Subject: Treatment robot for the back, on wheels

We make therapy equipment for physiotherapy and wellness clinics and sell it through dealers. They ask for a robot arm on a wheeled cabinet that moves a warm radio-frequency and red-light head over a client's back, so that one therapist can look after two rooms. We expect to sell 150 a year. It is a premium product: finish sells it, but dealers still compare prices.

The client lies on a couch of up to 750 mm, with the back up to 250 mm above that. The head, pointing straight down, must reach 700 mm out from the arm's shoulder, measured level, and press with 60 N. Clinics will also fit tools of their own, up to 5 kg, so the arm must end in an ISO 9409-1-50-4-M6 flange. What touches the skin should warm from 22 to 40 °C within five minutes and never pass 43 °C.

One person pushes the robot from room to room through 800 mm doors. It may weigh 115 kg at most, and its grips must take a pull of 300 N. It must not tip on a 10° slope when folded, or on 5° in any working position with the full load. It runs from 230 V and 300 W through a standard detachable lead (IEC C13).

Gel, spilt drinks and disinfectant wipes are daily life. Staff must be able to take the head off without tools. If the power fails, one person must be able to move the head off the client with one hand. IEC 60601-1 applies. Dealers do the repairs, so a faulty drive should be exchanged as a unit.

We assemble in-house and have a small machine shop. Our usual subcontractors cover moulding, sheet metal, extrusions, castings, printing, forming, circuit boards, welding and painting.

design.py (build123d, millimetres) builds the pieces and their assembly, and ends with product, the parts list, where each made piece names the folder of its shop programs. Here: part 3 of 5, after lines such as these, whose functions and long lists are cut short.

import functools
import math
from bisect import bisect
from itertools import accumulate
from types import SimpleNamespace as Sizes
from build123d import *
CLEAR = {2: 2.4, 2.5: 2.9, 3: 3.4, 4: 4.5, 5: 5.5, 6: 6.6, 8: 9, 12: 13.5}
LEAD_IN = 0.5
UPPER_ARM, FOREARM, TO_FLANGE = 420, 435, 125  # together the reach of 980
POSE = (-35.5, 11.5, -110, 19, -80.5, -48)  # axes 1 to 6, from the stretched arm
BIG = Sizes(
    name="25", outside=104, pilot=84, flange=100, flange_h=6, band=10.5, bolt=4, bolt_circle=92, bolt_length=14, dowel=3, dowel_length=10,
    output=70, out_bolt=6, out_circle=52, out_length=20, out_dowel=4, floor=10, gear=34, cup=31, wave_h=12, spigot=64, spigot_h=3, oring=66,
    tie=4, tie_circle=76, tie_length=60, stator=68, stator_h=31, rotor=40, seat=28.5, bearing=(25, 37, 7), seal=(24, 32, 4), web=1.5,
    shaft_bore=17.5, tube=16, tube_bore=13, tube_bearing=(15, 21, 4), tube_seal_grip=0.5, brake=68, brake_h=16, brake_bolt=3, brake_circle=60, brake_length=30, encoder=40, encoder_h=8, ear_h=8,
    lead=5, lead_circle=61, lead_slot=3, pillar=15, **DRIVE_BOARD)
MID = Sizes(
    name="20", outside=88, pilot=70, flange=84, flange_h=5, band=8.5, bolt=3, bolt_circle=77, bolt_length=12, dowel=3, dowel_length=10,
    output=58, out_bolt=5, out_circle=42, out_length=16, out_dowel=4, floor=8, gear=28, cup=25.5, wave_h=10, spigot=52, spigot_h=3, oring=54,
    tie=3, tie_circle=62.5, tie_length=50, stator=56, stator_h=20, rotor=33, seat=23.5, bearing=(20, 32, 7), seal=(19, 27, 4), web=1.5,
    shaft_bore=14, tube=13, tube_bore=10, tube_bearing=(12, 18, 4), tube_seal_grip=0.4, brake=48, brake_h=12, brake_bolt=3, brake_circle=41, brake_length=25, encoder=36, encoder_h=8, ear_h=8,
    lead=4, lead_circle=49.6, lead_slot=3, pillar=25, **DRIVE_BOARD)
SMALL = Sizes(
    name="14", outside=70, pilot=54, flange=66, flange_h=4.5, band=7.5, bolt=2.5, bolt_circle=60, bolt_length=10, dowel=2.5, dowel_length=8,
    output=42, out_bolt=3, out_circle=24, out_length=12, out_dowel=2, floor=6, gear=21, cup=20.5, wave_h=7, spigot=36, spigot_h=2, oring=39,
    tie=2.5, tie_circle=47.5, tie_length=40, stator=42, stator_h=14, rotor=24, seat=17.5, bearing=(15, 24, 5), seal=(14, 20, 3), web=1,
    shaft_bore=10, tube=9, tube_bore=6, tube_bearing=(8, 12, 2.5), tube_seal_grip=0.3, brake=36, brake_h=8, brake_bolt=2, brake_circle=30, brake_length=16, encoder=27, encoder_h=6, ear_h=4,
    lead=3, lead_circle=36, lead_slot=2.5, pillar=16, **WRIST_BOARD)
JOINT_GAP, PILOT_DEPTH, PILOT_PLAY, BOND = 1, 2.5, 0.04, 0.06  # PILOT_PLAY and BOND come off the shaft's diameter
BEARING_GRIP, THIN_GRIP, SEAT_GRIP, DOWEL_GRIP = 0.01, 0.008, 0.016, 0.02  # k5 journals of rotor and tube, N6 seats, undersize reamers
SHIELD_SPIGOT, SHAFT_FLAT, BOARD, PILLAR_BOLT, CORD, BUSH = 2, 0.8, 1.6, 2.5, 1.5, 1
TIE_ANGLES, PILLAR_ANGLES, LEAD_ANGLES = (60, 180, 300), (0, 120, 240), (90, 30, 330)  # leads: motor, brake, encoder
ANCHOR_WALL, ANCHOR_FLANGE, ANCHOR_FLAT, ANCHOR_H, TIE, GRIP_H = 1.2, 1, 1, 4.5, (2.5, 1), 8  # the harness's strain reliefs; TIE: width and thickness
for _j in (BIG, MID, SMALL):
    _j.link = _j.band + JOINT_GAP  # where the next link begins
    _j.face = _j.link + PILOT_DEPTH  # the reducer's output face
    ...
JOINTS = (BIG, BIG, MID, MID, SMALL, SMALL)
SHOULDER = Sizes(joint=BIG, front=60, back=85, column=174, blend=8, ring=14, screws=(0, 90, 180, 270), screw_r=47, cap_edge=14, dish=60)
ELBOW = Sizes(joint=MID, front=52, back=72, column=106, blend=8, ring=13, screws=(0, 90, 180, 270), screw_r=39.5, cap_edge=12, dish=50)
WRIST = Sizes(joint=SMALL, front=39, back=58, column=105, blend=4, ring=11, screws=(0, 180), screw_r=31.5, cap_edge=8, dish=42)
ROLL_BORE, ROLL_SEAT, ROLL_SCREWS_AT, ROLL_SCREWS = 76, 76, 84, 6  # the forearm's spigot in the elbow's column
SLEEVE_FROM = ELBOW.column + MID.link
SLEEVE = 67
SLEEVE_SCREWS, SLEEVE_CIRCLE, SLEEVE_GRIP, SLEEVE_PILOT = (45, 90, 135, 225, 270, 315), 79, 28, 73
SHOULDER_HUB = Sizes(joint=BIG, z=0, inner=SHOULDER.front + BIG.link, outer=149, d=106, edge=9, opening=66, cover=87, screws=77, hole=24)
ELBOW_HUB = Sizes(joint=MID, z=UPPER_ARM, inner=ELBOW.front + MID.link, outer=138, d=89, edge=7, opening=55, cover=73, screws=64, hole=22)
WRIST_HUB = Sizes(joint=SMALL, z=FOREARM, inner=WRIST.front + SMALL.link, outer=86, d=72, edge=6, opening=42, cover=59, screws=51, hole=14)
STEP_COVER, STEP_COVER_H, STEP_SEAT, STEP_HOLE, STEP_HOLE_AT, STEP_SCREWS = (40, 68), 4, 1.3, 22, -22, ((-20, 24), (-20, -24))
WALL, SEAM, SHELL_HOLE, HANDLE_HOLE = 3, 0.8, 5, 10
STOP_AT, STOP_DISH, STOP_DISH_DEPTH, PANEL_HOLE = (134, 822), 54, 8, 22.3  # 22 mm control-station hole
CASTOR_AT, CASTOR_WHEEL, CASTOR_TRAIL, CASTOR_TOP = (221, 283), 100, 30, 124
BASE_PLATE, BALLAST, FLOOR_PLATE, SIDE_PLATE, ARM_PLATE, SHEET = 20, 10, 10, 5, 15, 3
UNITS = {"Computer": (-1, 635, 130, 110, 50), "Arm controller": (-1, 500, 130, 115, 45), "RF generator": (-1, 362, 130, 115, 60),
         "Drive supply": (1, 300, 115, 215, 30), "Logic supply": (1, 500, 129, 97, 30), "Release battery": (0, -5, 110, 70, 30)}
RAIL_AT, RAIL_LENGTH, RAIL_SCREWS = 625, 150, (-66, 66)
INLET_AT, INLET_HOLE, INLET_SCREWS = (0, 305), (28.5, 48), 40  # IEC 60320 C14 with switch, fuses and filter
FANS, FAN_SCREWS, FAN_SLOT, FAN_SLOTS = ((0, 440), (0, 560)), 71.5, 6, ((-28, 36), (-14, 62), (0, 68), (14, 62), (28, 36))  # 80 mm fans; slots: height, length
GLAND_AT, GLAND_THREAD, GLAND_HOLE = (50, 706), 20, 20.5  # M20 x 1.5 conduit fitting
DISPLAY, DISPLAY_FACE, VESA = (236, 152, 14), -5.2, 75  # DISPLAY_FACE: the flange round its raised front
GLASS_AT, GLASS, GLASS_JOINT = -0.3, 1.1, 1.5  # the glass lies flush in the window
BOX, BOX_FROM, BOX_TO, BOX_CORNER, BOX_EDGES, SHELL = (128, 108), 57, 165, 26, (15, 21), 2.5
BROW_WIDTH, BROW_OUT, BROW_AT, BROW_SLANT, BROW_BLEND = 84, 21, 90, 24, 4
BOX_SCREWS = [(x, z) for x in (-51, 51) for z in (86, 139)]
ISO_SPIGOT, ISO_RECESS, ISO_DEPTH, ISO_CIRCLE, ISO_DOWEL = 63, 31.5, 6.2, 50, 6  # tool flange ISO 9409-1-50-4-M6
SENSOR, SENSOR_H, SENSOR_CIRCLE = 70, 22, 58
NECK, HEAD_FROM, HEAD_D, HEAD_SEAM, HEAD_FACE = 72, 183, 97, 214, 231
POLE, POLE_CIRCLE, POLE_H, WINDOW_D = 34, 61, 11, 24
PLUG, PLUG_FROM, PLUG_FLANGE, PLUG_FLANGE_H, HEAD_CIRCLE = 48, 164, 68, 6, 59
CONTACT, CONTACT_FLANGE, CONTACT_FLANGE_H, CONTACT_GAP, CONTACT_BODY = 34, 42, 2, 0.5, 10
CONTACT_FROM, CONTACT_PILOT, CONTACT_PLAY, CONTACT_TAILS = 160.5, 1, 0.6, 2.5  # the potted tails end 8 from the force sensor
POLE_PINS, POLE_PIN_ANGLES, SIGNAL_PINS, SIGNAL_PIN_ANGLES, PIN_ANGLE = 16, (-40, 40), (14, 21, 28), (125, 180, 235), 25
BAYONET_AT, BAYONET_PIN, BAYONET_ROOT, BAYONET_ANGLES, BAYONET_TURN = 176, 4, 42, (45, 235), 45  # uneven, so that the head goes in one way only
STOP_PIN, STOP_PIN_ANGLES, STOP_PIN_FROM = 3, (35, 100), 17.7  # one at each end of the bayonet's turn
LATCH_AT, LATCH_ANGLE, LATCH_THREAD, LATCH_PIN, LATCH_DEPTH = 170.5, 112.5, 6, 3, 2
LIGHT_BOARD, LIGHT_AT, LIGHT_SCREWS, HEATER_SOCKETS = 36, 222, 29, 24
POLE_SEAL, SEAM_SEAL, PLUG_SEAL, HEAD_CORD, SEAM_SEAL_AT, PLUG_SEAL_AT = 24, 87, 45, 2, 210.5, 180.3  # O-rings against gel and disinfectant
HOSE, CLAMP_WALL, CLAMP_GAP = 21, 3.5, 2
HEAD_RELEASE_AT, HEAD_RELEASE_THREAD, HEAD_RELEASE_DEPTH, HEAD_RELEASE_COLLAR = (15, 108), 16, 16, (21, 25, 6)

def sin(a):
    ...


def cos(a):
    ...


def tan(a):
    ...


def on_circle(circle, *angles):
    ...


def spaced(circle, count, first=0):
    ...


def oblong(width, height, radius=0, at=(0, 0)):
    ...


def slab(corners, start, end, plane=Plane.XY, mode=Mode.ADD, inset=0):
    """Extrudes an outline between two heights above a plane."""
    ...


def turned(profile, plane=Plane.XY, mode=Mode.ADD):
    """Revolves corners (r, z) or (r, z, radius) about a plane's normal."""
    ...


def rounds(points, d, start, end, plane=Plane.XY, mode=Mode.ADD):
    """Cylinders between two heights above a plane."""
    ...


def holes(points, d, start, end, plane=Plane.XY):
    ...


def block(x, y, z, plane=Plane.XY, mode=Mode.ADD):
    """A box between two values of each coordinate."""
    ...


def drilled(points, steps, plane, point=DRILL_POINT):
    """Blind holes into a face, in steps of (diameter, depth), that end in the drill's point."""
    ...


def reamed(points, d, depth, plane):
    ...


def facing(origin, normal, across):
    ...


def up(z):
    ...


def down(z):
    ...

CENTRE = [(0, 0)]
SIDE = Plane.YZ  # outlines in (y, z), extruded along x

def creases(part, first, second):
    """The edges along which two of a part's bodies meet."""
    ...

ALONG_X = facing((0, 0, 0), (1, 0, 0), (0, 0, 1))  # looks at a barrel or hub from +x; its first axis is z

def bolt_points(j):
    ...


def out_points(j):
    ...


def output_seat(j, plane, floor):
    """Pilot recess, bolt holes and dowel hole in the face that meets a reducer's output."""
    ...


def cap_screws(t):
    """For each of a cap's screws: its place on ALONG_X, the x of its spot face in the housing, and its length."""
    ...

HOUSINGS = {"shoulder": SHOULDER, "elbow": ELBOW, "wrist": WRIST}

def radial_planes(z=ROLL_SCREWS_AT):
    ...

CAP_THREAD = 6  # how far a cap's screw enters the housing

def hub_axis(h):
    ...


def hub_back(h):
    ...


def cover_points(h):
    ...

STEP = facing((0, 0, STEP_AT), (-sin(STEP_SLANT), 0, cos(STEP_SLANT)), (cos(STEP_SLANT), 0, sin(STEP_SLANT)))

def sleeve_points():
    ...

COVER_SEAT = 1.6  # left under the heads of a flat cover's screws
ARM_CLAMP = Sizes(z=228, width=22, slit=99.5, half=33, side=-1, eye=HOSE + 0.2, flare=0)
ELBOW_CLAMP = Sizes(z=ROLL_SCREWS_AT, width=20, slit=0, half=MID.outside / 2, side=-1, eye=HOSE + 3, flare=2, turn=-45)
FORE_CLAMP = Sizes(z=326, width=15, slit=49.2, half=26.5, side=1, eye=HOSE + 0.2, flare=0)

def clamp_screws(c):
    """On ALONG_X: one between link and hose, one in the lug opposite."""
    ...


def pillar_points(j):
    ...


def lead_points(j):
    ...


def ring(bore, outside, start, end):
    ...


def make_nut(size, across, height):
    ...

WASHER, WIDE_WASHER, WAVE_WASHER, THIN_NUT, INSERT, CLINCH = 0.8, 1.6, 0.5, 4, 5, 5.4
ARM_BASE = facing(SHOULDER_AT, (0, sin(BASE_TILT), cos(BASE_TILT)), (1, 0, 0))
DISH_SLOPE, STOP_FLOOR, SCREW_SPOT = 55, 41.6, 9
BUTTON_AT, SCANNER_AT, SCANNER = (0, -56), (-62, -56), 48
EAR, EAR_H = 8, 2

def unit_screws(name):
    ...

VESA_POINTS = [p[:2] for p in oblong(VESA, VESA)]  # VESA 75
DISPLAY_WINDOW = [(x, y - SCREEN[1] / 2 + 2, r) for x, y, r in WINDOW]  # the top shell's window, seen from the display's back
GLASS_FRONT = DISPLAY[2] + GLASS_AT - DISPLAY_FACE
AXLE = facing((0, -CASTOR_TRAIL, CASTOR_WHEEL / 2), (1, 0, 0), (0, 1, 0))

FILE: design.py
def make_castor_body():
    with BuildPart() as part:
        rounds(CENTRE, CASTOR_WHEEL - 12, -16.5, 16.5, AXLE)
        rounds(CENTRE, 32, 60, CASTOR_TOP - 6.1)
        slab([(-CASTOR_TRAIL - 36, 66), (-CASTOR_TRAIL - 68, 74, 2), (-CASTOR_TRAIL - 68, 79, 2), (-CASTOR_TRAIL - 32, 74)], -11, 11, SIDE)  # the brake's pedal
        turned([(0, 83.9), (7.1, 83.9), (7.1, 88.1), (5.05, 88.1), (5.05, CASTOR_TOP), (0, CASTOR_TOP)], mode=Mode.SUBTRACT)
        holes(CENTRE, 10.1, -20, 20, AXLE)
    return part.part


def make_castor_wheels():
    r = CASTOR_WHEEL / 2
    half = [(5, 16.7), (r, 16.7, 3), (r, 35, 5), (r - 8, 35), (r - 8, 32), (0, 32)]
    with BuildPart() as part:
        turned(half + [(c[0], -c[1], *c[2:]) for c in half[::-1]], AXLE)
    return part.part


def make_castor_cap():
    with BuildPart() as part:
        turned([(0, 32), (CASTOR_WHEEL / 2 - 8.05, 32), (CASTOR_WHEEL / 2 - 8.05, 35), (CASTOR_WHEEL / 2 - 16, 37.5, 30), (0, 37.5)])
    return part.part


def make_display():
    """z = 0 is its back."""
    with BuildPart() as part:
        slab(oblong(*DISPLAY[:2], 4), -DISPLAY[2], 0)
        slab(DISPLAY_WINDOW, GLASS - GLASS_FRONT, 0, inset=GLASS_JOINT)
        block((-20, 20), (-8, 8), (0, 7))  # socket for video, touch and supply
        holes(VESA_POINTS, 4, -8, 0)
    return part.part


def make_touch_glass():
    with BuildPart() as part:
        slab(DISPLAY_WINDOW, -GLASS_FRONT, GLASS - GLASS_FRONT, inset=GLASS_JOINT)
    return part.part


def socket_points(name):
    """Along a unit's face, where its plugs go in."""
    return [(x, -UNITS[name][3] / 2 + 14) for x in (-42, -21, 0, 21, 42)]


SOCKET_H = 8


def make_unit(name):
    """A closed unit on two mounting strips, with cooling ribs and a row of keyed sockets."""
    _, z, width, height, depth = UNITS[name]
    with BuildPart() as part:
        slab(oblong(width, height, 3), EAR_H, depth)
        for _, y in unit_screws(name)[1:3]:
            slab(oblong(width + 2 * EAR + 4, 12, 3, (0, y - z)), 0, EAR_H)
        holes([(x, y - z) for x, y in unit_screws(name)], CLEAR[4], 0, EAR_H)
        with Locations((0, 14, depth)), GridLocations(12, 0, 8, 1):
            Box(6, height - 44, 6, mode=Mode.SUBTRACT)
        with Locations(up(depth + SOCKET_H / 2)), Locations(*socket_points(name)):
            Box(16, 10, SOCKET_H)
    return part.part


RAIL_H = 7.5  # top-hat rail EN 60715, 35 x 7.5
# On the rail: x of each copy's middle, width, height, depth.
RAIL_UNITS = {"Mains terminals": ([-59], 30, 56, 42), "Safety relay": ([-31.5], 22.5, 99, 112), "Contactor": ([51, 4], 45, 77, 86)}


def make_rail():
    with BuildPart() as part:
        half = [(13.5, 0), (13.5, RAIL_H - 1), (17.5, RAIL_H - 1), (17.5, RAIL_H), (12.5, RAIL_H), (12.5, 1)]
        slab(half + [(-y, z) for y, z in half[::-1]], -RAIL_LENGTH / 2, RAIL_LENGTH / 2, SIDE)
        holes([(x, 0) for x in RAIL_SCREWS], CLEAR[4], 0, 1)
    return part.part


def make_rail_unit(name):
    _, width, height, depth = RAIL_UNITS[name]
    half = [(16.9, 3.5), (height / 2, 3.5), (height / 2, depth - 14), (height / 2 - 14, depth - 14), (height / 2 - 14, depth)]
    with BuildPart() as part:
        slab(half + [(-y, z) for y, z in half[::-1]], -width / 2, width / 2, SIDE)
        block((-width, width), (-17.55, 17.55), (RAIL_H - 1.05, RAIL_H), mode=Mode.SUBTRACT)
        block((-width, width), (-16.9, 16.9), (0, RAIL_H), mode=Mode.SUBTRACT)
    return part.part


LOCK_WASHER = 0.8


def make_lock_washer():
    with BuildPart() as part:
        slab([p for k in range(12) for p in (*on_circle(8, 30 * k), *on_circle(6.6, 30 * k + 15))], 0, LOCK_WASHER)
        holes(CENTRE, 4.3, 0, LOCK_WASHER)
    return part.part


INLET_DEPTH = 55


def make_inlet():
    """Its flange lies on z = 0."""
    with BuildPart() as part:
        slab(oblong(INLET_SCREWS + 9, INLET_HOLE[1] + 8, 6), 0, 3)
        slab(oblong(INLET_HOLE[0] - 0.6, INLET_HOLE[1] - 0.6, 3), -INLET_DEPTH, 0)
        slab([(-12, -20), (12, -20), (12, -9), (7, -4), (-7, -4), (-12, -9)], -14, 3, mode=Mode.SUBTRACT)
        block((-9, 9), (8, 20), (3, 6))  # rocker
        rounds([(-7, -14), (7, -14), (0, -10)], 2.5, -14, -2)
        holes([(-INLET_SCREWS / 2, 0), (INLET_SCREWS / 2, 0)], 3.2, 0, 3)
    return part.part


def make_fan():
    with BuildPart() as part:
        slab(oblong(80, 80, 4), 0, 25)
        holes(CENTRE, 76, 0, 25)
        rounds(CENTRE, 32, 2, 25)
        with PolarLocations(26, 7), Locations(Pos(0, 0, 12) * Rot(40, 0, 0)):
            Box(22, 20, 1.2)
        with Locations((0, 0, 24)):
            Box(78, 5, 2)
            Box(5, 78, 2)
        holes([p[:2] for p in oblong(FAN_SCREWS, FAN_SCREWS)], 4.4, 0, 25)
    return part.part


def make_gland():
    """Conduit fitting for the hose: it bears on z = 0, its thread points to -z."""
    with BuildPart() as part:
        slab(spaced(31, 6), 0, 6)
        turned([(0, -11), (GLAND_THREAD / 2, -11), (GLAND_THREAD / 2, 3), (13.5, 3), (13.5, 20, 2), (0, 20)])
        holes(CENTRE, 15, -11, 20)
        holes(CENTRE, HOSE + 0.2, 8, 20)
    return part.part


PANEL_THREAD, STOP_DEPTH, BUTTON_DEPTH = 22, 34, 28


def make_stop_button():
    """Mushroom head, threaded neck and two opening contacts; it bears on z = 0."""
    with BuildPart() as part:
        turned([(0, -12), (PANEL_THREAD / 2, -12), (PANEL_THREAD / 2, 0), (14, 0), (14, 2), (10, 2), (10, 6), (15.5, 6), (15.5, 12, 3.5), (9, 14), (0, 13)])
        block((-7, 7), (-7.5, 7.5), (-STOP_DEPTH, -12))
    return part.part


def make_stop_collar():
    """A yellow cup that lines the panel's dish."""
    lip = STOP_DISH_DEPTH - 1
    rim, floor = STOP_DISH / 2 - 1 / tan(DISH_SLOPE) - 0.6, STOP_FLOOR / 2 - 0.1
    with BuildPart() as part:
        turned([(PANEL_HOLE / 2, 0), (floor, 0), (rim, lip), (rim - 1.2, lip), (floor - 0.5, 1), (PANEL_HOLE / 2, 1)])
    return part.part


def make_panel_nut():
    return make_nut(PANEL_THREAD, 27, 4)


def make_lit_button():
    with BuildPart() as part:
        turned([(0, -BUTTON_DEPTH), (8, -BUTTON_DEPTH), (8, -14), (PANEL_THREAD / 2, -14), (PANEL_THREAD / 2, 0), (13.5, 0), (13.5, 1), (11.5, 2), (10, 2), (10, 1.5), (0, 1.5)])
    return part.part


GUARD_H = 16


def make_head_release():
    """A flat push switch; it bears on z = 0."""
    r = HEAD_RELEASE_THREAD / 2
    with BuildPart() as part:
        turned([(0, -HEAD_RELEASE_DEPTH), (r, -HEAD_RELEASE_DEPTH), (r, 0), (r + 1, 0), (r + 1, 1), (r - 1, 1), (r - 1, 2), (0, 2)])
    return part.part


def make_release_guard():
    """A shroud round the release button, which only a finger enters."""
    with BuildPart() as part:
        turned([(PANEL_HOLE / 2, 0), (17, 0), (18, GUARD_H, 0.6), (16, GUARD_H, 0.6), (15, 1), (PANEL_HOLE / 2, 1)])
    return part.part


def make_scanner():
    """Code scanner with a dark window; two sprung barbs catch behind the wall."""
    half = (SCANNER - 3.4) / 2
    with BuildPart() as part:
        slab(oblong(SCANNER, SCANNER, 3), 0, 1.2)
        slab(oblong(2 * half, 2 * half, 2), -22, 0)
        slab(oblong(SCANNER - 12, SCANNER - 12, 2), 0.4, 1.2, mode=Mode.SUBTRACT)
        slab([(-half - 0.8, -WALL - 0.05), (-half + 1, -WALL - 6), (half - 1, -WALL - 6), (half + 0.8, -WALL - 0.05)], -6, 6, SIDE)
    return part.part


# ================================================================ camera housing and treatment head
FRONT_VIEW = facing((0, 0, 0), (0, -1, 0), (1, 0, 0))  # (x, z), extruded toward -y
BROW_TIP = (-BOX[1] / 2 - BROW_OUT, BROW_AT)
BROW = facing((0, *BROW_TIP), (0, -cos(BROW_SLANT), sin(BROW_SLANT)), (1, 0, 0))  # the slanted face; y runs toward the head
DEPTH_EYES, THERMAL_EYE = [((-26, 13), 9.5), ((-1, 13), 8), ((23, 13), 9.5)], ((-1, 29), 12.5)


@functools.cache
def box_form(wall):
    with BuildPart() as brow:
        y, z = BROW_TIP
        slab([(y + 40, z - 40 * tan(28), 0), (y, z, 4), (y + 60 * tan(BROW_SLANT), z + 60, 0), (y + 40, z + 60, 0)], wall - BROW_WIDTH / 2, BROW_WIDTH / 2 - wall, SIDE, inset=[wall, wall, 0, 0])
        fillet([e for f in brow.faces().filter_by(Axis.X) for e in f.edges() if e.center().Y < y + 25], 3.5 - wall)
    with BuildPart() as part:
        slab(oblong(*BOX, BOX_CORNER), BOX_FROM + wall, BOX_TO - wall, inset=wall)
        fillet(part.faces().sort_by(Axis.Z)[0].edges(), BOX_EDGES[0] - wall)
        box = fillet(part.faces().sort_by(Axis.Z)[-1].edges(), BOX_EDGES[1] - wall)
        add(brow.part)
        if not wall:
            fillet(creases(part, box, brow.part), BROW_BLEND)
    return part.part


SENSOR_FROM = TO_FLANGE + SHEET  # the carrier lies under the sensor, which so feels the head alone, and neither housing nor hose
SOCKET_FROM = SENSOR_FROM + SENSOR_H
CAMERA_BACK, CAMERA_SCREWS = -15, [(-22, 13), (20, 13), (-6, 29), (4, 29)]  # on the brow
CARRIER_BACK, CARRIER_HALF, TONGUE_HALF, TONGUE_END, EAR_X, EAR_END, EAR_HOLES = 49.5, 38, 31, 3, (16, 32), 82, (90, 112)
CARRIER_STEPS = (-31, CARRIER_BACK - 10, CARRIER_BACK - 12)  # where its width changes
EAR_SCREWS = [(side * sum(EAR_X) / 2, z) for side in (-1, 1) for z in EAR_HOLES]
PORT_TILT = 20  # so flat that the hose passes under the forearm's hub at every roll
HOSE_PORT = facing((0, BOX[1] / 2 + 8, BOX_FROM + 15), (0, cos(PORT_TILT), -sin(PORT_TILT)), (1, 0, 0))
HEAD_RELEASE = facing((BOX[0] / 2, *HEAD_RELEASE_AT), (1, 0, 0), (0, 1, 0))
BOX_SEAT, PORT_WALL = 6, 4  # under the heads of the four screws, and under the gland


@functools.cache
def camera_housing():
    with BuildPart() as bosses:
        rounds(BOX_SCREWS, 10, -60, 60, FRONT_VIEW)
        rounds(EAR_SCREWS, 11, -60, -CARRIER_BACK, FRONT_VIEW)
        add(box_form(1), mode=Mode.INTERSECT)
    with BuildPart() as part:
        add(box_form(0))
        turned([(0, -28), (19, -28), (17, 0, 1.5), (0, 0)], HOSE_PORT)
        add(box_form(SHELL), mode=Mode.SUBTRACT)
        add(bosses.part)
        holes(CENTRE, SMALL.outside + 3, 0, BOX_FROM + 5)
        holes(CENTRE, NECK + 3, BOX_TO - 5, BOX_TO + 1)  # clear of the neck, which is weighed
    return part.part


def make_camera_front():
    with BuildPart() as part:
        add(camera_housing())
        split(bisect_by=FRONT_VIEW, keep=Keep.TOP)
        for p, d in [*DEPTH_EYES, THERMAL_EYE]:
            holes([p], d, -SHELL - 1, 1, BROW)
        holes(BOX_SCREWS, 3.2, 0, BOX_SEAT, FRONT_VIEW)
        holes(BOX_SCREWS, 6.4, BOX_SEAT, 70, FRONT_VIEW)
    return part.part


def make_camera_back():
    with BuildPart() as part:
        add(camera_housing())
        split(bisect_by=FRONT_VIEW, keep=Keep.BOTTOM)
        holes(BOX_SCREWS, 2.3, -14, 0, FRONT_VIEW)
        holes(EAR_SCREWS, CLEAR[4], -60, -40, FRONT_VIEW)
        holes(CENTRE, GLAND_HOLE, -PORT_WALL, 0, HOSE_PORT)
        holes(CENTRE, 29, -32, -PORT_WALL, HOSE_PORT)  # room for the gland's nut
        bore, width, height = HEAD_RELEASE_COLLAR
        rounds(CENTRE, width, -1, height, HEAD_RELEASE)
        holes(CENTRE, bore, 0, height, HEAD_RELEASE)
        holes(CENTRE, HEAD_RELEASE_THREAD + 0.3, -SHELL - 1, 1, HEAD_RELEASE)
    return part.part


FLANGE_FROM = WRIST.column + SMALL.link
FLANGE_H, FLANGE_HOLE = TO_FLANGE - FLANGE_FROM, 8
FLANGE_FLOOR, FLANGE_SUNK = FLANGE_H - ISO_DEPTH - PILOT_DEPTH, 0.1  # its floor, and how far its screws' heads lie below the recess


def flange_profile():
    """z = 0 is the face toward the wrist; the tool's face lies below it."""
    r, spigot, recess = SMALL.outside / 2, (ISO_SPIGOT - 0.02) / 2, (ISO_RECESS + 0.02) / 2
    outside = [(spigot - 1, -FLANGE_H), (spigot, 1 - FLANGE_H), (spigot, 6.5 - FLANGE_H), (r - 0.5, 6.5 - FLANGE_H), (r, 7 - FLANGE_H), (r, 0)]
    inside = [(FLANGE_HOLE / 2, 0), (FLANGE_HOLE / 2, ISO_DEPTH - FLANGE_H), (recess, ISO_DEPTH - FLANGE_H), (recess, LEAD_IN - FLANGE_H), (recess + LEAD_IN, -FLANGE_H)]
    return outside, inside


def make_tool_flange():
    with BuildPart() as part:
        turned(sum(flange_profile(), []))
        output_seat(SMALL, Plane.XY, SMALL.floor)
        drilled(out_points(SMALL), [(2.24 * SMALL.out_bolt, FLANGE_SUNK)], down(ISO_DEPTH - FLANGE_H), 90)  # countersinks
        holes(spaced(ISO_CIRCLE, 4, 45), 6, -FLANGE_H, 0)
        reamed(on_circle(ISO_CIRCLE, 90), ISO_DOWEL, ISO_DEPTH, down(-FLANGE_H))
    return part.part


SENSOR_SEAT, SENSOR_PLUG = SENSOR_FROM + 12, (0, 42, SENSOR_FROM + 3)


def make_force_sensor():
    r, spigot, gap, (_, y, z) = SENSOR / 2, ISO_RECESS / 2 - 0.02, SENSOR_FROM + 14, SENSOR_PLUG
    with BuildPart() as part:
        turned([(0, TO_FLANGE - 2.5), (spigot, TO_FLANGE - 2.5), (spigot, SENSOR_FROM), (r, SENSOR_FROM), (r, gap), (r - 1, gap), (r - 1, gap + 1), (r, gap + 1), (r, SOCKET_FROM), (0, SOCKET_FROM)])
        block((-4.5, 4.5), (r - 2, y + 4.5), (z, z + 9))  # keyed socket
        holes(spaced(ISO_CIRCLE, 4, 45), CLEAR[6], SENSOR_FROM, SENSOR_SEAT)
        holes(spaced(ISO_CIRCLE, 4, 45), 11, SENSOR_SEAT, SOCKET_FROM)
        holes(on_circle(ISO_CIRCLE, 90), ISO_DOWEL + 0.03, SENSOR_FROM, SENSOR_FROM + 8)
        holes(spaced(SENSOR_CIRCLE, 4), 4, SOCKET_FROM - 10, SOCKET_FROM)
    return part.part


CARRIER_HOLES = [(CENTRE, ISO_RECESS + 0.3), (spaced(ISO_CIRCLE, 4, 45), CLEAR[6]), (on_circle(ISO_CIRCLE, 90), ISO_DOWEL + 0.3)]


def carrier_line():
    """Corners (y, z) of the carrier's outer face: tongue, plate and ears."""
    _, y, z = BROW.from_local_coords((0, TONGUE_END, CAMERA_BACK))
    return [(y, z), (y + (SENSOR_FROM - z) * tan(BROW_SLANT), SENSOR_FROM), (CARRIER_BACK, SENSOR_FROM), (CARRIER_BACK, EAR_END)]


def make_camera_carrier():
    t, (a, b, c, d), (neck, shoulder, notch) = SHEET, carrier_line(), CARRIER_STEPS
    inner = [(d[0] - t, d[1]), (c[0] - t, c[1] - t, t), (b[0] + t * tan(45 - BROW_SLANT / 2), b[1] - t, t), (a[0] + t * cos(BROW_SLANT), a[1] - t * sin(BROW_SLANT))]
    with BuildPart() as part:
        slab([a, (*b, 2 * t), (*c, 2 * t), d, *inner], -CARRIER_HALF, CARRIER_HALF, SIDE)
        for side in (-1, 1):
            block((side * TONGUE_HALF, side * 50), (-70, neck), (0, 160), mode=Mode.SUBTRACT)
            block((side * EAR_X[1], side * 50), (shoulder, 60), (0, 160), mode=Mode.SUBTRACT)
        block((-EAR_X[0], EAR_X[0]), (notch, 60), (0, 160), mode=Mode.SUBTRACT)
        for points, size in CARRIER_HOLES:
            holes(points, size, TO_FLANGE, SENSOR_FROM)
        holes(CAMERA_SCREWS, CLEAR[2], CAMERA_BACK, CAMERA_BACK - t, BROW)
        holes(EAR_SCREWS, CLINCH, -60, -40, FRONT_VIEW)
    return part.part


def camera(at, size, eyes, screws):
    with BuildPart() as part:
        slab(oblong(*size, 2, at), CAMERA_BACK, -SHELL - 0.5)
        for p, d in eyes:
            holes([p], d - 3, -SHELL - 1.5, 0)
        holes(screws, 2, CAMERA_BACK, CAMERA_BACK + 6)
    return part.part


def make_depth_camera():
    return camera((-1.5, 13), (64, 15), DEPTH_EYES, CAMERA_SCREWS[:2])


def make_thermal_camera():
    return camera(THERMAL_EYE[0], (18, 15), [THERMAL_EYE], CAMERA_SCREWS[2:])


SOCKET_SEAT, SOCKET_SINK, SOCKET_PORT, PORT_ANGLES = 162, 7.5, 5, (108, 72)  # ports: signals, poles
SOCKET_FLOOR = (CONTACT_FROM - 1.5, CONTACT_FROM + CONTACT_PILOT)


def radial(angle, z):
    return facing((0, 0, z), (cos(angle), sin(angle), 0), (0, 0, 1))

def socket_profile():
    r, bore, end = NECK / 2, PLUG / 2, HEAD_FROM - 0.1
    outside = [(r - 0.5, end), (r, end - 0.5), (r, SOCKET_FROM)]
    upper = [(22, SOCKET_FROM), (22, SOCKET_FLOOR[0]), (CONTACT / 2, SOCKET_FLOOR[0])]
    lower = [(CONTACT / 2, SOCKET_FLOOR[1]), (bore, SOCKET_FLOOR[1]), (bore, end - 1), (bore + 1, end)]
    return outside, upper, lower


def make_coupling_socket():
    """The bright neck: two pins hold the head's plug, and an index plunger at the back locks it once it is turned home."""
    with BuildPart() as part:
        turned(sum(socket_profile(), []))
        holes(spaced(SENSOR_CIRCLE, 4), CLEAR[4], SOCKET_FROM, SOCKET_SEAT)
        holes(spaced(SENSOR_CIRCLE, 4), SOCKET_SINK, SOCKET_SEAT, HEAD_FROM)
        for angles, z, d in ((BAYONET_ANGLES, BAYONET_AT, BAYONET_PIN - DOWEL_GRIP), ([LATCH_ANGLE], LATCH_AT, LATCH_THREAD)):
            for a in angles:
                holes(CENTRE, d, 20, NECK / 2, radial(a, z))
        for a in PORT_ANGLES:  # open notches, into which the leads are laid
            block((0, NECK), (-SOCKET_PORT / 2, SOCKET_PORT / 2), (SOCKET_FROM, SOCKET_FROM + SOCKET_PORT), Plane.XY.rotated((0, 0, a)), Mode.SUBTRACT)
    return part.part


def head_points():
    return spaced(HEAD_CIRCLE, 4, 45)


HEAD_SEAT = HEAD_FROM + 3
PLUG_END = HEAD_FROM + PLUG_FLANGE_H
GROOVE = (BAYONET_AT - BAYONET_PIN / 2 - 0.05, BAYONET_AT + BAYONET_PIN / 2 + 0.15)
SEAL_GROOVE, SEAL_ROOT = (PLUG_SEAL_AT - 1.05, PLUG_SEAL_AT + 1.05), PLUG - 1.6 * CORD
NOTCH = 5
LATCH_HOLE, PLUG_CONE = LATCH_PIN + 0.1, (2.2, 3.8)  # the plug's 30 degree cone pushes the plunger back


PLUG_R, HEAD_HOLE, HEAD_SINK = PLUG / 2 - 0.04, 3.2, 6
PLUG_PROFILE = [(PLUG_R - PLUG_CONE[0], PLUG_FROM), (PLUG_R, PLUG_FROM + PLUG_CONE[1]), (PLUG_R, HEAD_FROM), (PLUG_FLANGE / 2, HEAD_FROM), (PLUG_FLANGE / 2, PLUG_END)]


def make_coupling_plug():
    with BuildPart() as part:
        turned([(CONTACT / 2, PLUG_FROM + LEAD_IN), (CONTACT / 2 + LEAD_IN, PLUG_FROM), *PLUG_PROFILE, (CONTACT / 2, PLUG_END)])
        add([ring(BAYONET_ROOT, PLUG + 1, *GROOVE), ring(SEAL_ROOT, PLUG + 1, *SEAL_GROOVE)], mode=Mode.SUBTRACT)
        for a in BAYONET_ANGLES:  # the pins' ways in
            with BuildSketch(up(PLUG_FROM)):
                with Locations(Rot(0, 0, a + BAYONET_TURN)), Locations((BAYONET_ROOT / 2 + 5, 0)):
                    SlotOverall(10, NOTCH)
            extrude(amount=BAYONET_AT - PLUG_FROM, mode=Mode.SUBTRACT)
        drilled(CENTRE, [(LATCH_HOLE, LATCH_DEPTH + 1)], radial(LATCH_ANGLE, LATCH_AT).offset(PLUG_R), 118)  # the only place where the plunger drops in
        for a in STOP_PIN_ANGLES:
            holes(CENTRE, STOP_PIN - DOWEL_GRIP, 0, BAYONET_ROOT / 2, radial(a, BAYONET_AT))
        holes(head_points(), HEAD_HOLE, HEAD_FROM, PLUG_END)
        holes(head_points(), HEAD_SINK, HEAD_FROM, HEAD_SEAT)
    return part.part


LATCH_BODY = (0.5, NECK / 2 - PLUG_R)  # the ends of its thread
CONTACT_FACE = CONTACT_FROM + CONTACT_BODY
PLATE_END = CONTACT_FACE + CONTACT_GAP + CONTACT_BODY


def make_head_latch():
    """Index plunger with a pull knob; z = 0 is the plug's surface."""
    start, seat = LATCH_BODY
    with BuildPart() as part:
        turned([(0, -LATCH_DEPTH), (LATCH_PIN / 2, -LATCH_DEPTH, 0.4), (LATCH_PIN / 2, start), (LATCH_THREAD / 2, start), (LATCH_THREAD / 2, seat + 8),
                (5, seat + 13), (5, seat + 17, 1.5), (0, seat + 17)])
        slab(spaced(8 / cos(30), 6, 30), seat, seat + 3.5)
    return part.part


def pole_pins(aside=0):
    return on_circle(POLE_PINS, *(PIN_ANGLE + a + aside for a in POLE_PIN_ANGLES))


def signal_pins():
    return [p for circle in SIGNAL_PINS for p in on_circle(circle, *(PIN_ANGLE + a for a in SIGNAL_PIN_ANGLES))]


POLE_OUTLET, SIGNAL_OUTLET = on_circle(POLE_PINS * cos(POLE_PIN_ANGLES[1]), PIN_ANGLE)[0], on_circle(SIGNAL_PINS[1], PIN_ANGLE + 180)[0]


def make_contact_block():
    """Eleven sprung pins on the arm's side, in a nose that reaches into the plug; the tails of the poles and of the others are potted apart."""
    floor = SOCKET_FLOOR[1]
    with BuildPart() as part:
        rounds(CENTRE, CONTACT - BOND, CONTACT_FROM, floor)
        rounds(CENTRE, CONTACT_FLANGE, floor, floor + CONTACT_FLANGE_H)
        rounds(CENTRE, CONTACT - CONTACT_PLAY, floor, CONTACT_FACE)
        rounds(pole_pins(), 2, CONTACT_FACE, CONTACT_FACE + CONTACT_GAP)
        rounds(signal_pins(), 1, CONTACT_FACE, CONTACT_FACE + CONTACT_GAP)
        for potting in (oblong(6, 16, 2.5, (6, 0)), oblong(11, 20, 4, (-8.5, 0))):
            slab(potting, CONTACT_FROM - CONTACT_TAILS, CONTACT_FROM, Plane.XY.rotated((0, 0, PIN_ANGLE)))
    return part.part


def make_contact_plate():
    """Has a flush pad for each pin; they meet only with the head turned home, and within the bayonet's turn no pin reaches another's pad."""
    with BuildPart() as part:
        rounds(CENTRE, CONTACT - BOND, CONTACT_FACE + CONTACT_GAP, PLUG_END)
        rounds(CENTRE, CONTACT_FLANGE, PLUG_END, PLUG_END + CONTACT_FLANGE_H)
        holes(CENTRE, CONTACT - 3, PLATE_END, PLUG_END + CONTACT_FLANGE_H)  # its skirt lines the plug round the wires
    return part.part


def pole_points():
    return spaced(POLE_CIRCLE, 4)


def light_screws():
    return spaced(LIGHT_SCREWS, 2, 45)


HEAD_POSTS, HEAD_BORE, HEAD_LIP, POLE_SEAT = 198, 90.5, 207, HEAD_FACE - 6  # HEAD_POSTS: where the shell's bosses meet the face's
GLAND_WIDTH, GLAND_DEPTH = 1.4 * HEAD_CORD, 0.75 * HEAD_CORD  # grooves of the head's O-rings


def make_head_shell():
    with BuildPart() as part:
        turned([(0, HEAD_FROM), (NECK / 2 + 1, HEAD_FROM), (HEAD_D / 2, HEAD_FROM + 9, 13), (HEAD_D / 2, HEAD_SEAM - 3, 14), (HEAD_D / 2 - 6, HEAD_FACE + 6), (0, HEAD_FACE + 6)])
        turned([(0, PLUG_END + SHELL), (HEAD_D / 2 - 8, PLUG_END + SHELL), (HEAD_BORE / 2, PLUG_END + 10), (HEAD_BORE / 2, HEAD_SEAM - 1.5),
                (HEAD_BORE / 2 + LEAD_IN, HEAD_SEAM), (0, HEAD_SEAM)], mode=Mode.SUBTRACT)
        holes(CENTRE, HEAD_D + 1, HEAD_SEAM, HEAD_FACE + 6)
        rounds(head_points(), 8, PLUG_END, HEAD_POSTS)
        holes(CENTRE, PLUG_FLANGE + 0.4, HEAD_FROM, PLUG_END)
        rounds(CENTRE, CONTACT_FLANGE + 2 * SHELL, PLUG_END, PLUG_END + CONTACT_FLANGE_H + 2)
        holes(CENTRE, CONTACT_FLANGE + 0.6, PLUG_END, PLUG_END + CONTACT_FLANGE_H + 0.2)  # backs the contact plate's flange
        holes(CENTRE, CONTACT, PLUG_END, HEAD_POSTS)
        holes(head_points(), HEAD_HOLE, PLUG_END, HEAD_POSTS)
    return part.part


def make_head_face():
    """Tapers toward the skin, with a lobe behind each electrode; its lip seals in the shell."""
    r, floor, lip = HEAD_D / 2, HEAD_FACE - 3, HEAD_BORE / 2 - 3.5
    with BuildPart() as part:
        turned([(0, HEAD_SEAM), (r - 0.7, HEAD_SEAM), (r - 6.5, HEAD_FACE - 1.5, 5), (0, HEAD_FACE - 1.5)])
        rounds(CENTRE, HEAD_BORE - 0.5, HEAD_LIP, HEAD_SEAM)
        for x, y in pole_points():
            turned([(0, HEAD_SEAM), (POLE / 2 - 0.5, HEAD_SEAM), (POLE / 2, HEAD_FACE), (0, HEAD_FACE)], Plane((x, y, 0)))
        turned([(0, HEAD_LIP), (lip, HEAD_LIP), (lip, HEAD_SEAM), (r - 8.5, floor - 1), (0, floor - 1)], mode=Mode.SUBTRACT)
        rounds(pole_points(), 17, POLE_SEAT, floor)
        rounds(head_points(), 7, HEAD_POSTS, floor)
        rounds(light_screws(), 5, LIGHT_AT, floor)
        holes(pole_points(), STEM + 0.4, POLE_SEAT, HEAD_FACE)
        holes(head_points(), 2.3, HEAD_POSTS, HEAD_POSTS + 15)
        holes(light_screws(), 1.7, LIGHT_AT, LIGHT_AT + 5.5)
        holes(CENTRE, WINDOW_D - 3, floor - 1, HEAD_FACE)
        holes(CENTRE, WINDOW_D + 0.3, floor + 0.3, HEAD_FACE)
        add(ring(HEAD_BORE - 2 * GLAND_DEPTH, HEAD_BORE, SEAM_SEAL_AT - GLAND_WIDTH / 2, SEAM_SEAL_AT + GLAND_WIDTH / 2), mode=Mode.SUBTRACT)
        groove = ring(POLE_SEAL + HEAD_CORD - GLAND_WIDTH, POLE_SEAL + HEAD_CORD + GLAND_WIDTH, HEAD_FACE - GLAND_DEPTH, HEAD_FACE)
        with Locations(*pole_points()):
            add(groove, mode=Mode.SUBTRACT)
    return part.part


STEM, STEM_LENGTH, HEATER, HEATER_TIP = 8, 18, 4, 7  # the hollow stem takes the heater up to 4 under the skin
ELECTRODE = [(0, POLE_H), (POLE / 2, POLE_H, 7), (POLE / 2, 0), (STEM / 2, 0), (STEM / 2, 0.7 - STEM_LENGTH), (STEM / 2 - 0.7, -STEM_LENGTH), (0, -STEM_LENGTH)]


def make_electrode():
    with BuildPart() as part:
        turned(ELECTRODE)
        drilled(CENTRE, [(HEATER, STEM_LENGTH + HEATER_TIP)], down(-STEM_LENGTH))
    return part.part


def make_pole_heater():
    """3 W warm an electrode from 22 to 40 C in four minutes; the thermistor is in the tip."""
    with BuildPart() as part:
        rounds(CENTRE, HEATER - BOND, -STEM_LENGTH, HEATER_TIP)
    return part.part


LUG, LUG_END = 0.8, (0, 10.5, 7)
LUG_AT = POLE_SEAT - WAVE_WASHER - THIN_NUT


def make_pole_lug():
    """A ring terminal with its barrel bent up."""
    with BuildPart() as part:
        add(ring(STEM + 0.4, 14, 0, LUG))
        block((-1.5, 1.5), (6, LUG_END[1]), (0, LUG))
        rounds([LUG_END[:2]], 3.6, 0, LUG_END[2])
    return part.part


WINDOW_AT, WINDOW_H = HEAD_FACE - 2.7, 6
LENS = [(0, WINDOW_H), (WINDOW_D / 2, WINDOW_H, 3), (WINDOW_D / 2, 0), (0, 0)]


def make_light_window():
    with BuildPart() as part:
        turned(LENS)
    return part.part


def make_light_board():
    with BuildPart() as part:
        rounds(CENTRE, LIGHT_BOARD, 0, BOARD)
        holes(light_screws(), 2.5, 0, BOARD)
    return part.part


WORLD = Location()
L0 = ARM_BASE.location
L1 = L0 * Rot(0, 0, POSE[0])
L2 = L1 * Rot(POSE[1], 0, 0)
L3 = L2 * Pos(0, 0, UPPER_ARM) * Rot(POSE[2], 0, 0)
L4 = L3 * Rot(0, 0, POSE[3])
L5 = L4 * Pos(0, 0, FOREARM) * Rot(POSE[4], 0, 0)
L6 = L5 * Rot(0, 0, 180 + POSE[5])  # in the middle of its travel the hose's port is on the side of the forearm's clamp
OVER = Rot(180, 0, 0)
AT_SHOULDER, FORE, AT_WRIST = L1 * OVER, L4 * Rot(0, 0, 180), L5 * Rot(0, 0, 180)


def on(frame, plane):
    return frame * plane.location


# For each axis: its name, the cartridge's place and body, and the face and body that its output turns.
AXES = [("base", on(AT_SHOULDER, up(SHOULDER.column)), "shoulder", on(L0, up(-SHOULDER.column - BIG.link)), "cabinet"),
        ("shoulder", on(AT_SHOULDER, ALONG_X.offset(SHOULDER.front)), "shoulder", on(L2, hub_back(SHOULDER_HUB)), "upper arm"),
        ("elbow", on(L3, ALONG_X.offset(ELBOW.front)), "elbow", on(L2, hub_back(ELBOW_HUB)), "upper arm"),
        ("forearm roll", on(L4, down(SLEEVE_FROM)), "forearm", on(L3, up(ELBOW.column)), "elbow"),
        ("wrist pitch", on(AT_WRIST, ALONG_X.offset(WRIST.front)), "wrist", on(FORE, hub_back(WRIST_HUB)), "forearm"),
        ("tool roll", on(AT_WRIST, up(WRIST.column)), "wrist", on(L6, down(FLANGE_FROM)), "tool")]
AXES = [Sizes(name=name, joint=j, case=case, holder=holder, seat=seat, driven=driven, out=seat * OVER * Pos(0, 0, -j.link), rotor=f"{name} rotor")
        for j, (name, case, holder, seat, driven) in zip(JOINTS, AXES)]


# ================================================================ putting it together
PLACES, BODIES, JOINS = {}, {"cabinet": []}, []


def copy(piece, at, body):
    """Places one more copy of a piece, and gives its name."""
    PLACES.setdefault(piece, []).append(Location(at))
    BODIES.setdefault(body, []).append(name := f"{piece}-{len(PLACES[piece])}")
    return name


def copies(piece, name):
    return [at * piece for at in PLACES[name]]


class Group:
    """What is put together aside, step by step. A piece comes from `travel` away along the z of its place, or of `way`."""

    def __init__(self, name, body):
        self.name, self.body, self.steps = name, body, []

    def step(self, names, way, travel, **more):
        coming = {"from": Location(way).z_axis.direction * math.copysign(1, travel), "travel": abs(travel)} if travel else {}
        self.steps.append({"put": names, **coming, **more})

    def put(self, piece, at, travel=0, points=CENTRE, way=None, body=None, **joins):
        names = [copy(piece, Location(at) * Pos(*p), body or self.body) for p in points]
        self.step(names, at if way is None else way, travel)
        JOINS.extend([name, other, kind] for kind, other in joins.items() for name in names)
        return names[0]

    def screws(self, kind, size, length, at, points, travel=0):
        return self.put(f"{kind} {'' if kind == 'Tapping screw' else 'M'}{size}x{length}", at, travel or length + 1, points)

    def add(self, group, way, travel, **more):
        self.steps.append({"group": group.name, "steps": group.steps})
        self.step([f"@{group.name}"], way, travel, **more)


def flank(side, x):
    """A face of the cabinet at |x| that looks outward; its points are (y, z) on the right, and (y, -z) on the left."""
    return facing((side * x, 0, 0), (side, 0, 0), (0, 1, 0))


def flank_points(side, points):
    return [(y, side * z) for y, z in points]


def cartridge(axis):
    """Motor, reducer, brake, encoders and drive board of one axis. For service the rings pull off, and brake and reducer unscrew."""
    j, at, size, g = axis.joint, axis.case, axis.joint.name, Group(f"{axis.name} cartridge", axis.holder)
    rear = lambda z: on(at, down(z))

    def bearing(z):
        place = on(at, up(z - j.bearing[2]))
        rings = [copy(f"Inner ring {size}", place, axis.rotor), copy(f"Outer ring {size}", place, axis.holder)]
        g.step(rings, at, -j.stator_h - 25)
        JOINS.append([rings[0], shaft, "press"])
        return rings[1]

    rotor = Group(axis.rotor, axis.rotor)
    shaft = rotor.put(f"Rotor shaft {size}", at)
    axis.magnets = rotor.put(f"Magnet ring {size}", at, -70, glue=shaft)
    housing = g.put(f"Motor housing {size}", at)
    JOINS.append([bearing(j.front_bearing), housing, "press"])
    axis.stator = g.put(f"Stator {size}", at, -j.stator_h - 10, glue=housing)
    g.add(rotor, at, j.rear - j.tip - 5)
    g.put(f"Lip seal {size}", at, j.wave_h + 10, press=housing)
    floating = bearing(j.rear_bearing)
    g.put(f"Wave spring {size}", at, j.tube_end - j.shield - 5)
    shield = g.put(f"End shield {size}", at, j.tube_end - j.rear - 5, glue=floating)
    g.put(f"Lead bush {size}", at, -15, lead_points(j)[:1], press=shield)
    g.step([copy(f"Brake body {size}", at, axis.holder), copy(f"Brake disc {size}", at, axis.rotor)], at, j.tube_end - j.shield - 2)
    g.put(f"Motor encoder ring {size}", at, -j.encoder_h - 5, body=axis.rotor, press=shaft)  # the shaft's gear end, still bare, stands on the anvil
    reader = g.put(f"Encoder reader {size}", at, -j.encoder_h - 6)
    g.screws("Cap screw", j.brake_bolt, j.brake_length, rear(j.reader - j.ear_h), on_circle(j.brake_circle, *TIE_ANGLES))
    g.put(f"O-ring {size}", on(at, up(CORD / 2 - 0.18 - j.gear)), j.gear)
    gear = Group(f"{axis.name} reducer", axis.driven)
    reducer = [copy(f"Reducer case {size}", at, axis.holder), copy(f"Reducer output {size}", axis.out, axis.driven), copy(f"Wave generator {size}", at, axis.rotor)]
    axis.case_copy, axis.output, axis.generator = reducer
    gear.step(reducer, at, 0)
    tube = gear.put(f"Cable tube {size}", axis.out, -j.gear - j.face, press=axis.output)
    gear.put(f"Tube seal {size}", axis.out, j.tube_end - j.tip - 5, press=tube)
    g.add(gear, at, j.tip - j.tube_end + 5)
    JOINS.append([axis.generator, shaft, "glue"])
    g.screws("Cap screw", j.tie, j.tie_length, rear(j.back), on_circle(j.tie_circle, *TIE_ANGLES))
    inner, outer = (copy(f"Tube {race} ring {size}", on(at, up(j.reader - j.encoder_h)), body) for race, body in (("inner", axis.driven), ("outer", axis.holder)))
    g.step([inner, outer], at, -10)
    JOINS.extend([[inner, tube, "press"], [outer, reader, "glue"]])  # bonded where the tube puts it
    g.put(f"Output encoder ring {size}", axis.out, -5, body=axis.driven, press=tube)
    g.screws("Pillar", PILLAR_BOLT, j.pillar, rear(j.deck + j.pillar), pillar_points(j))
    kind = "Wrist" if j is SMALL else "Drive"
    board = g.put(f"{kind} board", rear(j.deck), 10)
    g.screws("Cap screw", PILLAR_BOLT, 6, rear(j.deck - BOARD), pillar_points(j))
    if axis is not AXES[-1]:  # no harness passes the last axis
        anchor = g.put(f"{kind} anchor", rear(j.deck), 10, glue=board)
        g.step([tie := copy(f"{kind} cable tie", rear(j.deck), axis.holder)], at, 0, in_place="tied")
        JOINS.append([tie, anchor, "tie"])
        g.put(f"Lead grip {size}", axis.out, GRIP_H + 2, body=axis.driven, press=tube)
    return g


def mount_cartridge(g, axis, housing):
    j, at = axis.joint, axis.case
    g.put(f"Dowel {j.dowel}x{j.dowel_length}", on(at, up(-2 * j.dowel)), 10, on_circle(j.bolt_circle, 0), press=housing)
    g.add(cartridge(axis), at, 10 - j.deck)
    g.screws("Cap screw", j.bolt, j.bolt_length, on(at, up(j.flange_h)), bolt_points(j))
    g.put(f"Band {j.name}", at, 15, glue=axis.case_copy)
    g.put(f"Dowel {j.out_dowel}x{5 if axis is AXES[-1] else 2 * j.out_dowel + 4}", on(axis.out, up(j.face - 1.5 * j.out_dowel)), 10, on_circle(j.out_circle, 0), body=axis.driven, glue=axis.output)


def output_screws(g, axis):
    j = axis.joint
    g.put(f"Cap screw M{j.out_bolt}x{j.out_length}", on(axis.out, up(j.face + j.floor)), j.out_length + 1, out_points(j), body=axis.driven)


def close_housing(g, name, at):
    t = HOUSINGS[name]
    g.put(f"{name.title()} cap", at, -30, way=on(at, ALONG_X), body=name)
    for p, x, length in cap_screws(t):
        g.put(f"Cap screw M3x{length}", on(at, ALONG_X.offset(x - length + CAP_THREAD)) * Pos(*p) * OVER, length + 10, body=name)


def close_hub(g, name, at, h, body):
    face = on(at, hub_axis(h).offset(h.outer))
    g.put(f"{name} cover", face, 10, body=body)
    g.put("Button screw M3x8", on(face, up(COVER_SEAT)), 10, cover_points(h), body=body)


def shoulder():
    g = Group("shoulder", "shoulder")
    housing = g.put("Shoulder housing", AT_SHOULDER)
    for axis in AXES[:2]:
        mount_cartridge(g, axis, housing)
    g.put("Arm foot", AXES[0].seat, -12, body="cabinet")
    output_screws(g, AXES[0])
    return g


def elbow():
    g = Group("elbow", "elbow")
    mount_cartridge(g, AXES[2], g.put("Elbow housing", L3))
    return g


def forearm():
    g, roll = Group("forearm", "forearm"), AXES[3]
    link = g.put("Forearm", FORE)
    g.put("Hub grommet", AXES[4].out, -10, press=link)
    sleeve = g.put("Forearm sleeve", roll.case, 10)
    g.put("Cap screw M3x35", on(roll.case, up(SLEEVE_GRIP - SLEEVE)), SLEEVE + 10, sleeve_points())
    mount_cartridge(g, roll, sleeve)
    g.put("Roll spigot", roll.seat, -12, body="elbow")
    output_screws(g, roll)
    g.put("Step cover", FORE, 10, way=on(FORE, STEP))
    g.screws("Button screw", 2.5, 6, on(FORE, STEP.offset(STEP_SEAT)), STEP_SCREWS)
    return g


def wrist():
    g = Group("wrist", "wrist")
    housing = g.put("Wrist housing", AT_WRIST)
    for axis in AXES[4:]:
        mount_cartridge(g, axis, housing)
    g.put("Tool flange", AXES[5].seat, -12, body="tool")
    g.put("Sunk screw M3x8", on(AXES[5].out, up(SMALL.face + FLANGE_FLOOR - FLANGE_SUNK)), 13, out_points(SMALL), body="tool")
    return g


LUGS = [on(L6, down(LUG_AT)) * Rot(0, 0, a) * Pos(POLE_CIRCLE / 2, 0) for a in range(0, 360, 90)]


def head():
    g, rear = Group("head", "tool"), lambda z: on(L6, down(z))
    face = g.put("Head face", L6)
    g.put("Light window", on(L6, up(WINDOW_AT)), 10, glue=face)
    g.put("Light board", on(L6, up(LIGHT_AT - BOARD)), -30)
    g.screws("Tapping screw", 2.2, 6.5, rear(LIGHT_AT - BOARD), [(x, -y) for x, y in light_screws()], 30)
    g.put("Pole seal", on(L6, up(HEAD_FACE - GLAND_DEPTH / 2)), 10, pole_points())
    for k, p in enumerate(pole_points(), 1):
        pole = Group(f"pole {k}", "tool")
        pole.put("Pole heater", on(L6, up(HEAD_FACE)), -30, [p], glue=pole.put("Electrode", on(L6, up(HEAD_FACE)), 0, [p]))
        g.add(pole, L6, STEM_LENGTH + 2)
    g.put("Wave washer M8", rear(POLE_SEAT), 30, pole_points())
    g.put("Thin nut M8", rear(POLE_SEAT - WAVE_WASHER), 30, pole_points())
    for at in LUGS:
        g.put("Pole lug", at, 30)
    g.put("Thin nut M8", rear(LUG_AT - LUG), 30, pole_points())
    g.put("Seam seal", on(L6, up(SEAM_SEAL_AT)), -20)
    back = g.put("Head shell", L6, -20)
    coupling = Group("plug", "tool")
    plug = coupling.put("Coupling plug", L6, glue=back)  # bedded in silicone
    for a in STOP_PIN_ANGLES:
        coupling.put(f"Dowel {STOP_PIN}x6", on(L6, radial(a, BAYONET_AT).offset(STOP_PIN_FROM)), 30, press=plug)
    coupling.put("Plug seal", on(L6, up(PLUG_SEAL_AT)), -20)
    coupling.put("Contact plate", L6, 20, glue=plug)
    g.add(coupling, L6, -10)
    g.screws("Tapping screw", 2.9, 25, rear(HEAD_SEAT), head_points())
    return g


def tool_end(g):
    g.body, front = "tool", on(L6, FRONT_VIEW)
    cameras = Group("cameras", "tool")
    cameras.put("Clinch nut M4", on(L6, FRONT_VIEW.offset(SHEET - CARRIER_BACK)), 10, EAR_SCREWS, press=cameras.put("Camera carrier", L6))
    cameras.put("Depth camera", on(L6, BROW), 10)
    cameras.put("Thermal camera", on(L6, BROW), 10)
    cameras.screws("Cap screw", 2, 8, on(L6, BROW.offset(CAMERA_BACK - SHEET)) * OVER, [(x, -y) for x, y in CAMERA_SCREWS])
    g.add(cameras, L6, 50)
    sensor = Group("sensor", "tool")
    sensor.put(f"Dowel {ISO_DOWEL}x16", on(L6, up(TO_FLANGE - 5)), -10, on_circle(ISO_CIRCLE, 90), glue=sensor.put("Force sensor", L6))  # bonded, since a press would overload the sensor
    g.add(sensor, L6, 12)
    g.screws("Cap screw", 6, 25, on(L6, up(SENSOR_SEAT)), spaced(ISO_CIRCLE, 4, 45))
    neck = Group("neck", "tool")
    socket = neck.put("Coupling socket", L6)
    neck.put("Contact block", L6, 35, glue=socket)
    for a in BAYONET_ANGLES:
        neck.put(f"Dowel {BAYONET_PIN}x14", on(L6, radial(a, BAYONET_AT).offset(BAYONET_ROOT / 2 + 0.5)), 16, press=socket)
    g.add(neck, L6, 10)
    g.screws("Cap screw", 4, 20, on(L6, up(SOCKET_SEAT)), spaced(SENSOR_CIRCLE, 4))
    back = Group("camera back", "tool")
    back.put("Camera back", L6)
    back.put("Hose gland", on(L6, HOSE_PORT), 15)
    back.put("Gland nut", on(L6, HOSE_PORT.offset(-PORT_WALL)) * OVER, 25)
    back.put("Head release button", on(L6, HEAD_RELEASE), 25)
    back.put("Head release nut", on(L6, HEAD_RELEASE.offset(-SHELL)) * OVER, 20)
    g.add(back, front, -60)
    g.screws("Panel screw", 4, 10, on(L6, FRONT_VIEW.offset(-BOX[1] / 2)) * OVER, [(x, -z) for x, z in EAR_SCREWS])
    g.put("Camera front", L6, 80, way=front)
    g.put("Tapping screw 2.9x16", on(L6, FRONT_VIEW.offset(BOX_SEAT)), 70, BOX_SCREWS)
    g.add(head(), L6, 25, turn={"at": L6.position, "axis": L6.z_axis.direction, "angle": -BAYONET_TURN})
    g.put("Head latch", on(L6, radial(LATCH_ANGLE, LATCH_AT).offset(PLUG_R)), 15)


CLAMPS = [("Arm", ARM_CLAMP, L2, "upper arm", "Upper arm-1"),
          ("Elbow", ELBOW_CLAMP, L3 * Rot(0, 0, ELBOW_CLAMP.turn), "elbow", "Elbow housing-1"),
          ("Forearm", FORE_CLAMP, FORE, "forearm", "Forearm-1")]


def arm(g):
    """From the shoulder outward."""
    g.put("Upper arm", L2, 12, way=AXES[1].out, body="upper arm")
    output_screws(g, AXES[1])
    g.add(elbow(), AXES[2].out, -12)
    output_screws(g, AXES[2])
    g.add(forearm(), L4, ELBOW.column - ROLL_SEAT + 2)
    for plane in radial_planes():
        g.put("Sunk screw M4x16", on(L3, plane.offset(MID.outside / 2 - 0.22)), 17, body="elbow")
    g.add(wrist(), AXES[4].out, -12)
    output_screws(g, AXES[4])
    for name, at in (("shoulder", AT_SHOULDER), ("elbow", L3), ("wrist", AT_WRIST)):
        close_housing(g, name, at)
    close_hub(g, "Shoulder", L2, SHOULDER_HUB, "upper arm")
    close_hub(g, "Elbow", L2, ELBOW_HUB, "upper arm")
    close_hub(g, "Wrist", FORE, WRIST_HUB, "forearm")
    for name, c, at, body, link in CLAMPS:
        g.body = body
        g.put(f"{name} clamp base", at, -12, way=on(at, ALONG_X), clamp=link)
        g.put(f"{name} clamp top", at, 12, way=on(at, ALONG_X), clamp=link)
        g.screws("Tapping screw", 2.9, 13, on(at, ALONG_X.offset(c.slit + 5)), clamp_screws(c))
    tool_end(g)
    g.body = "cabinet"
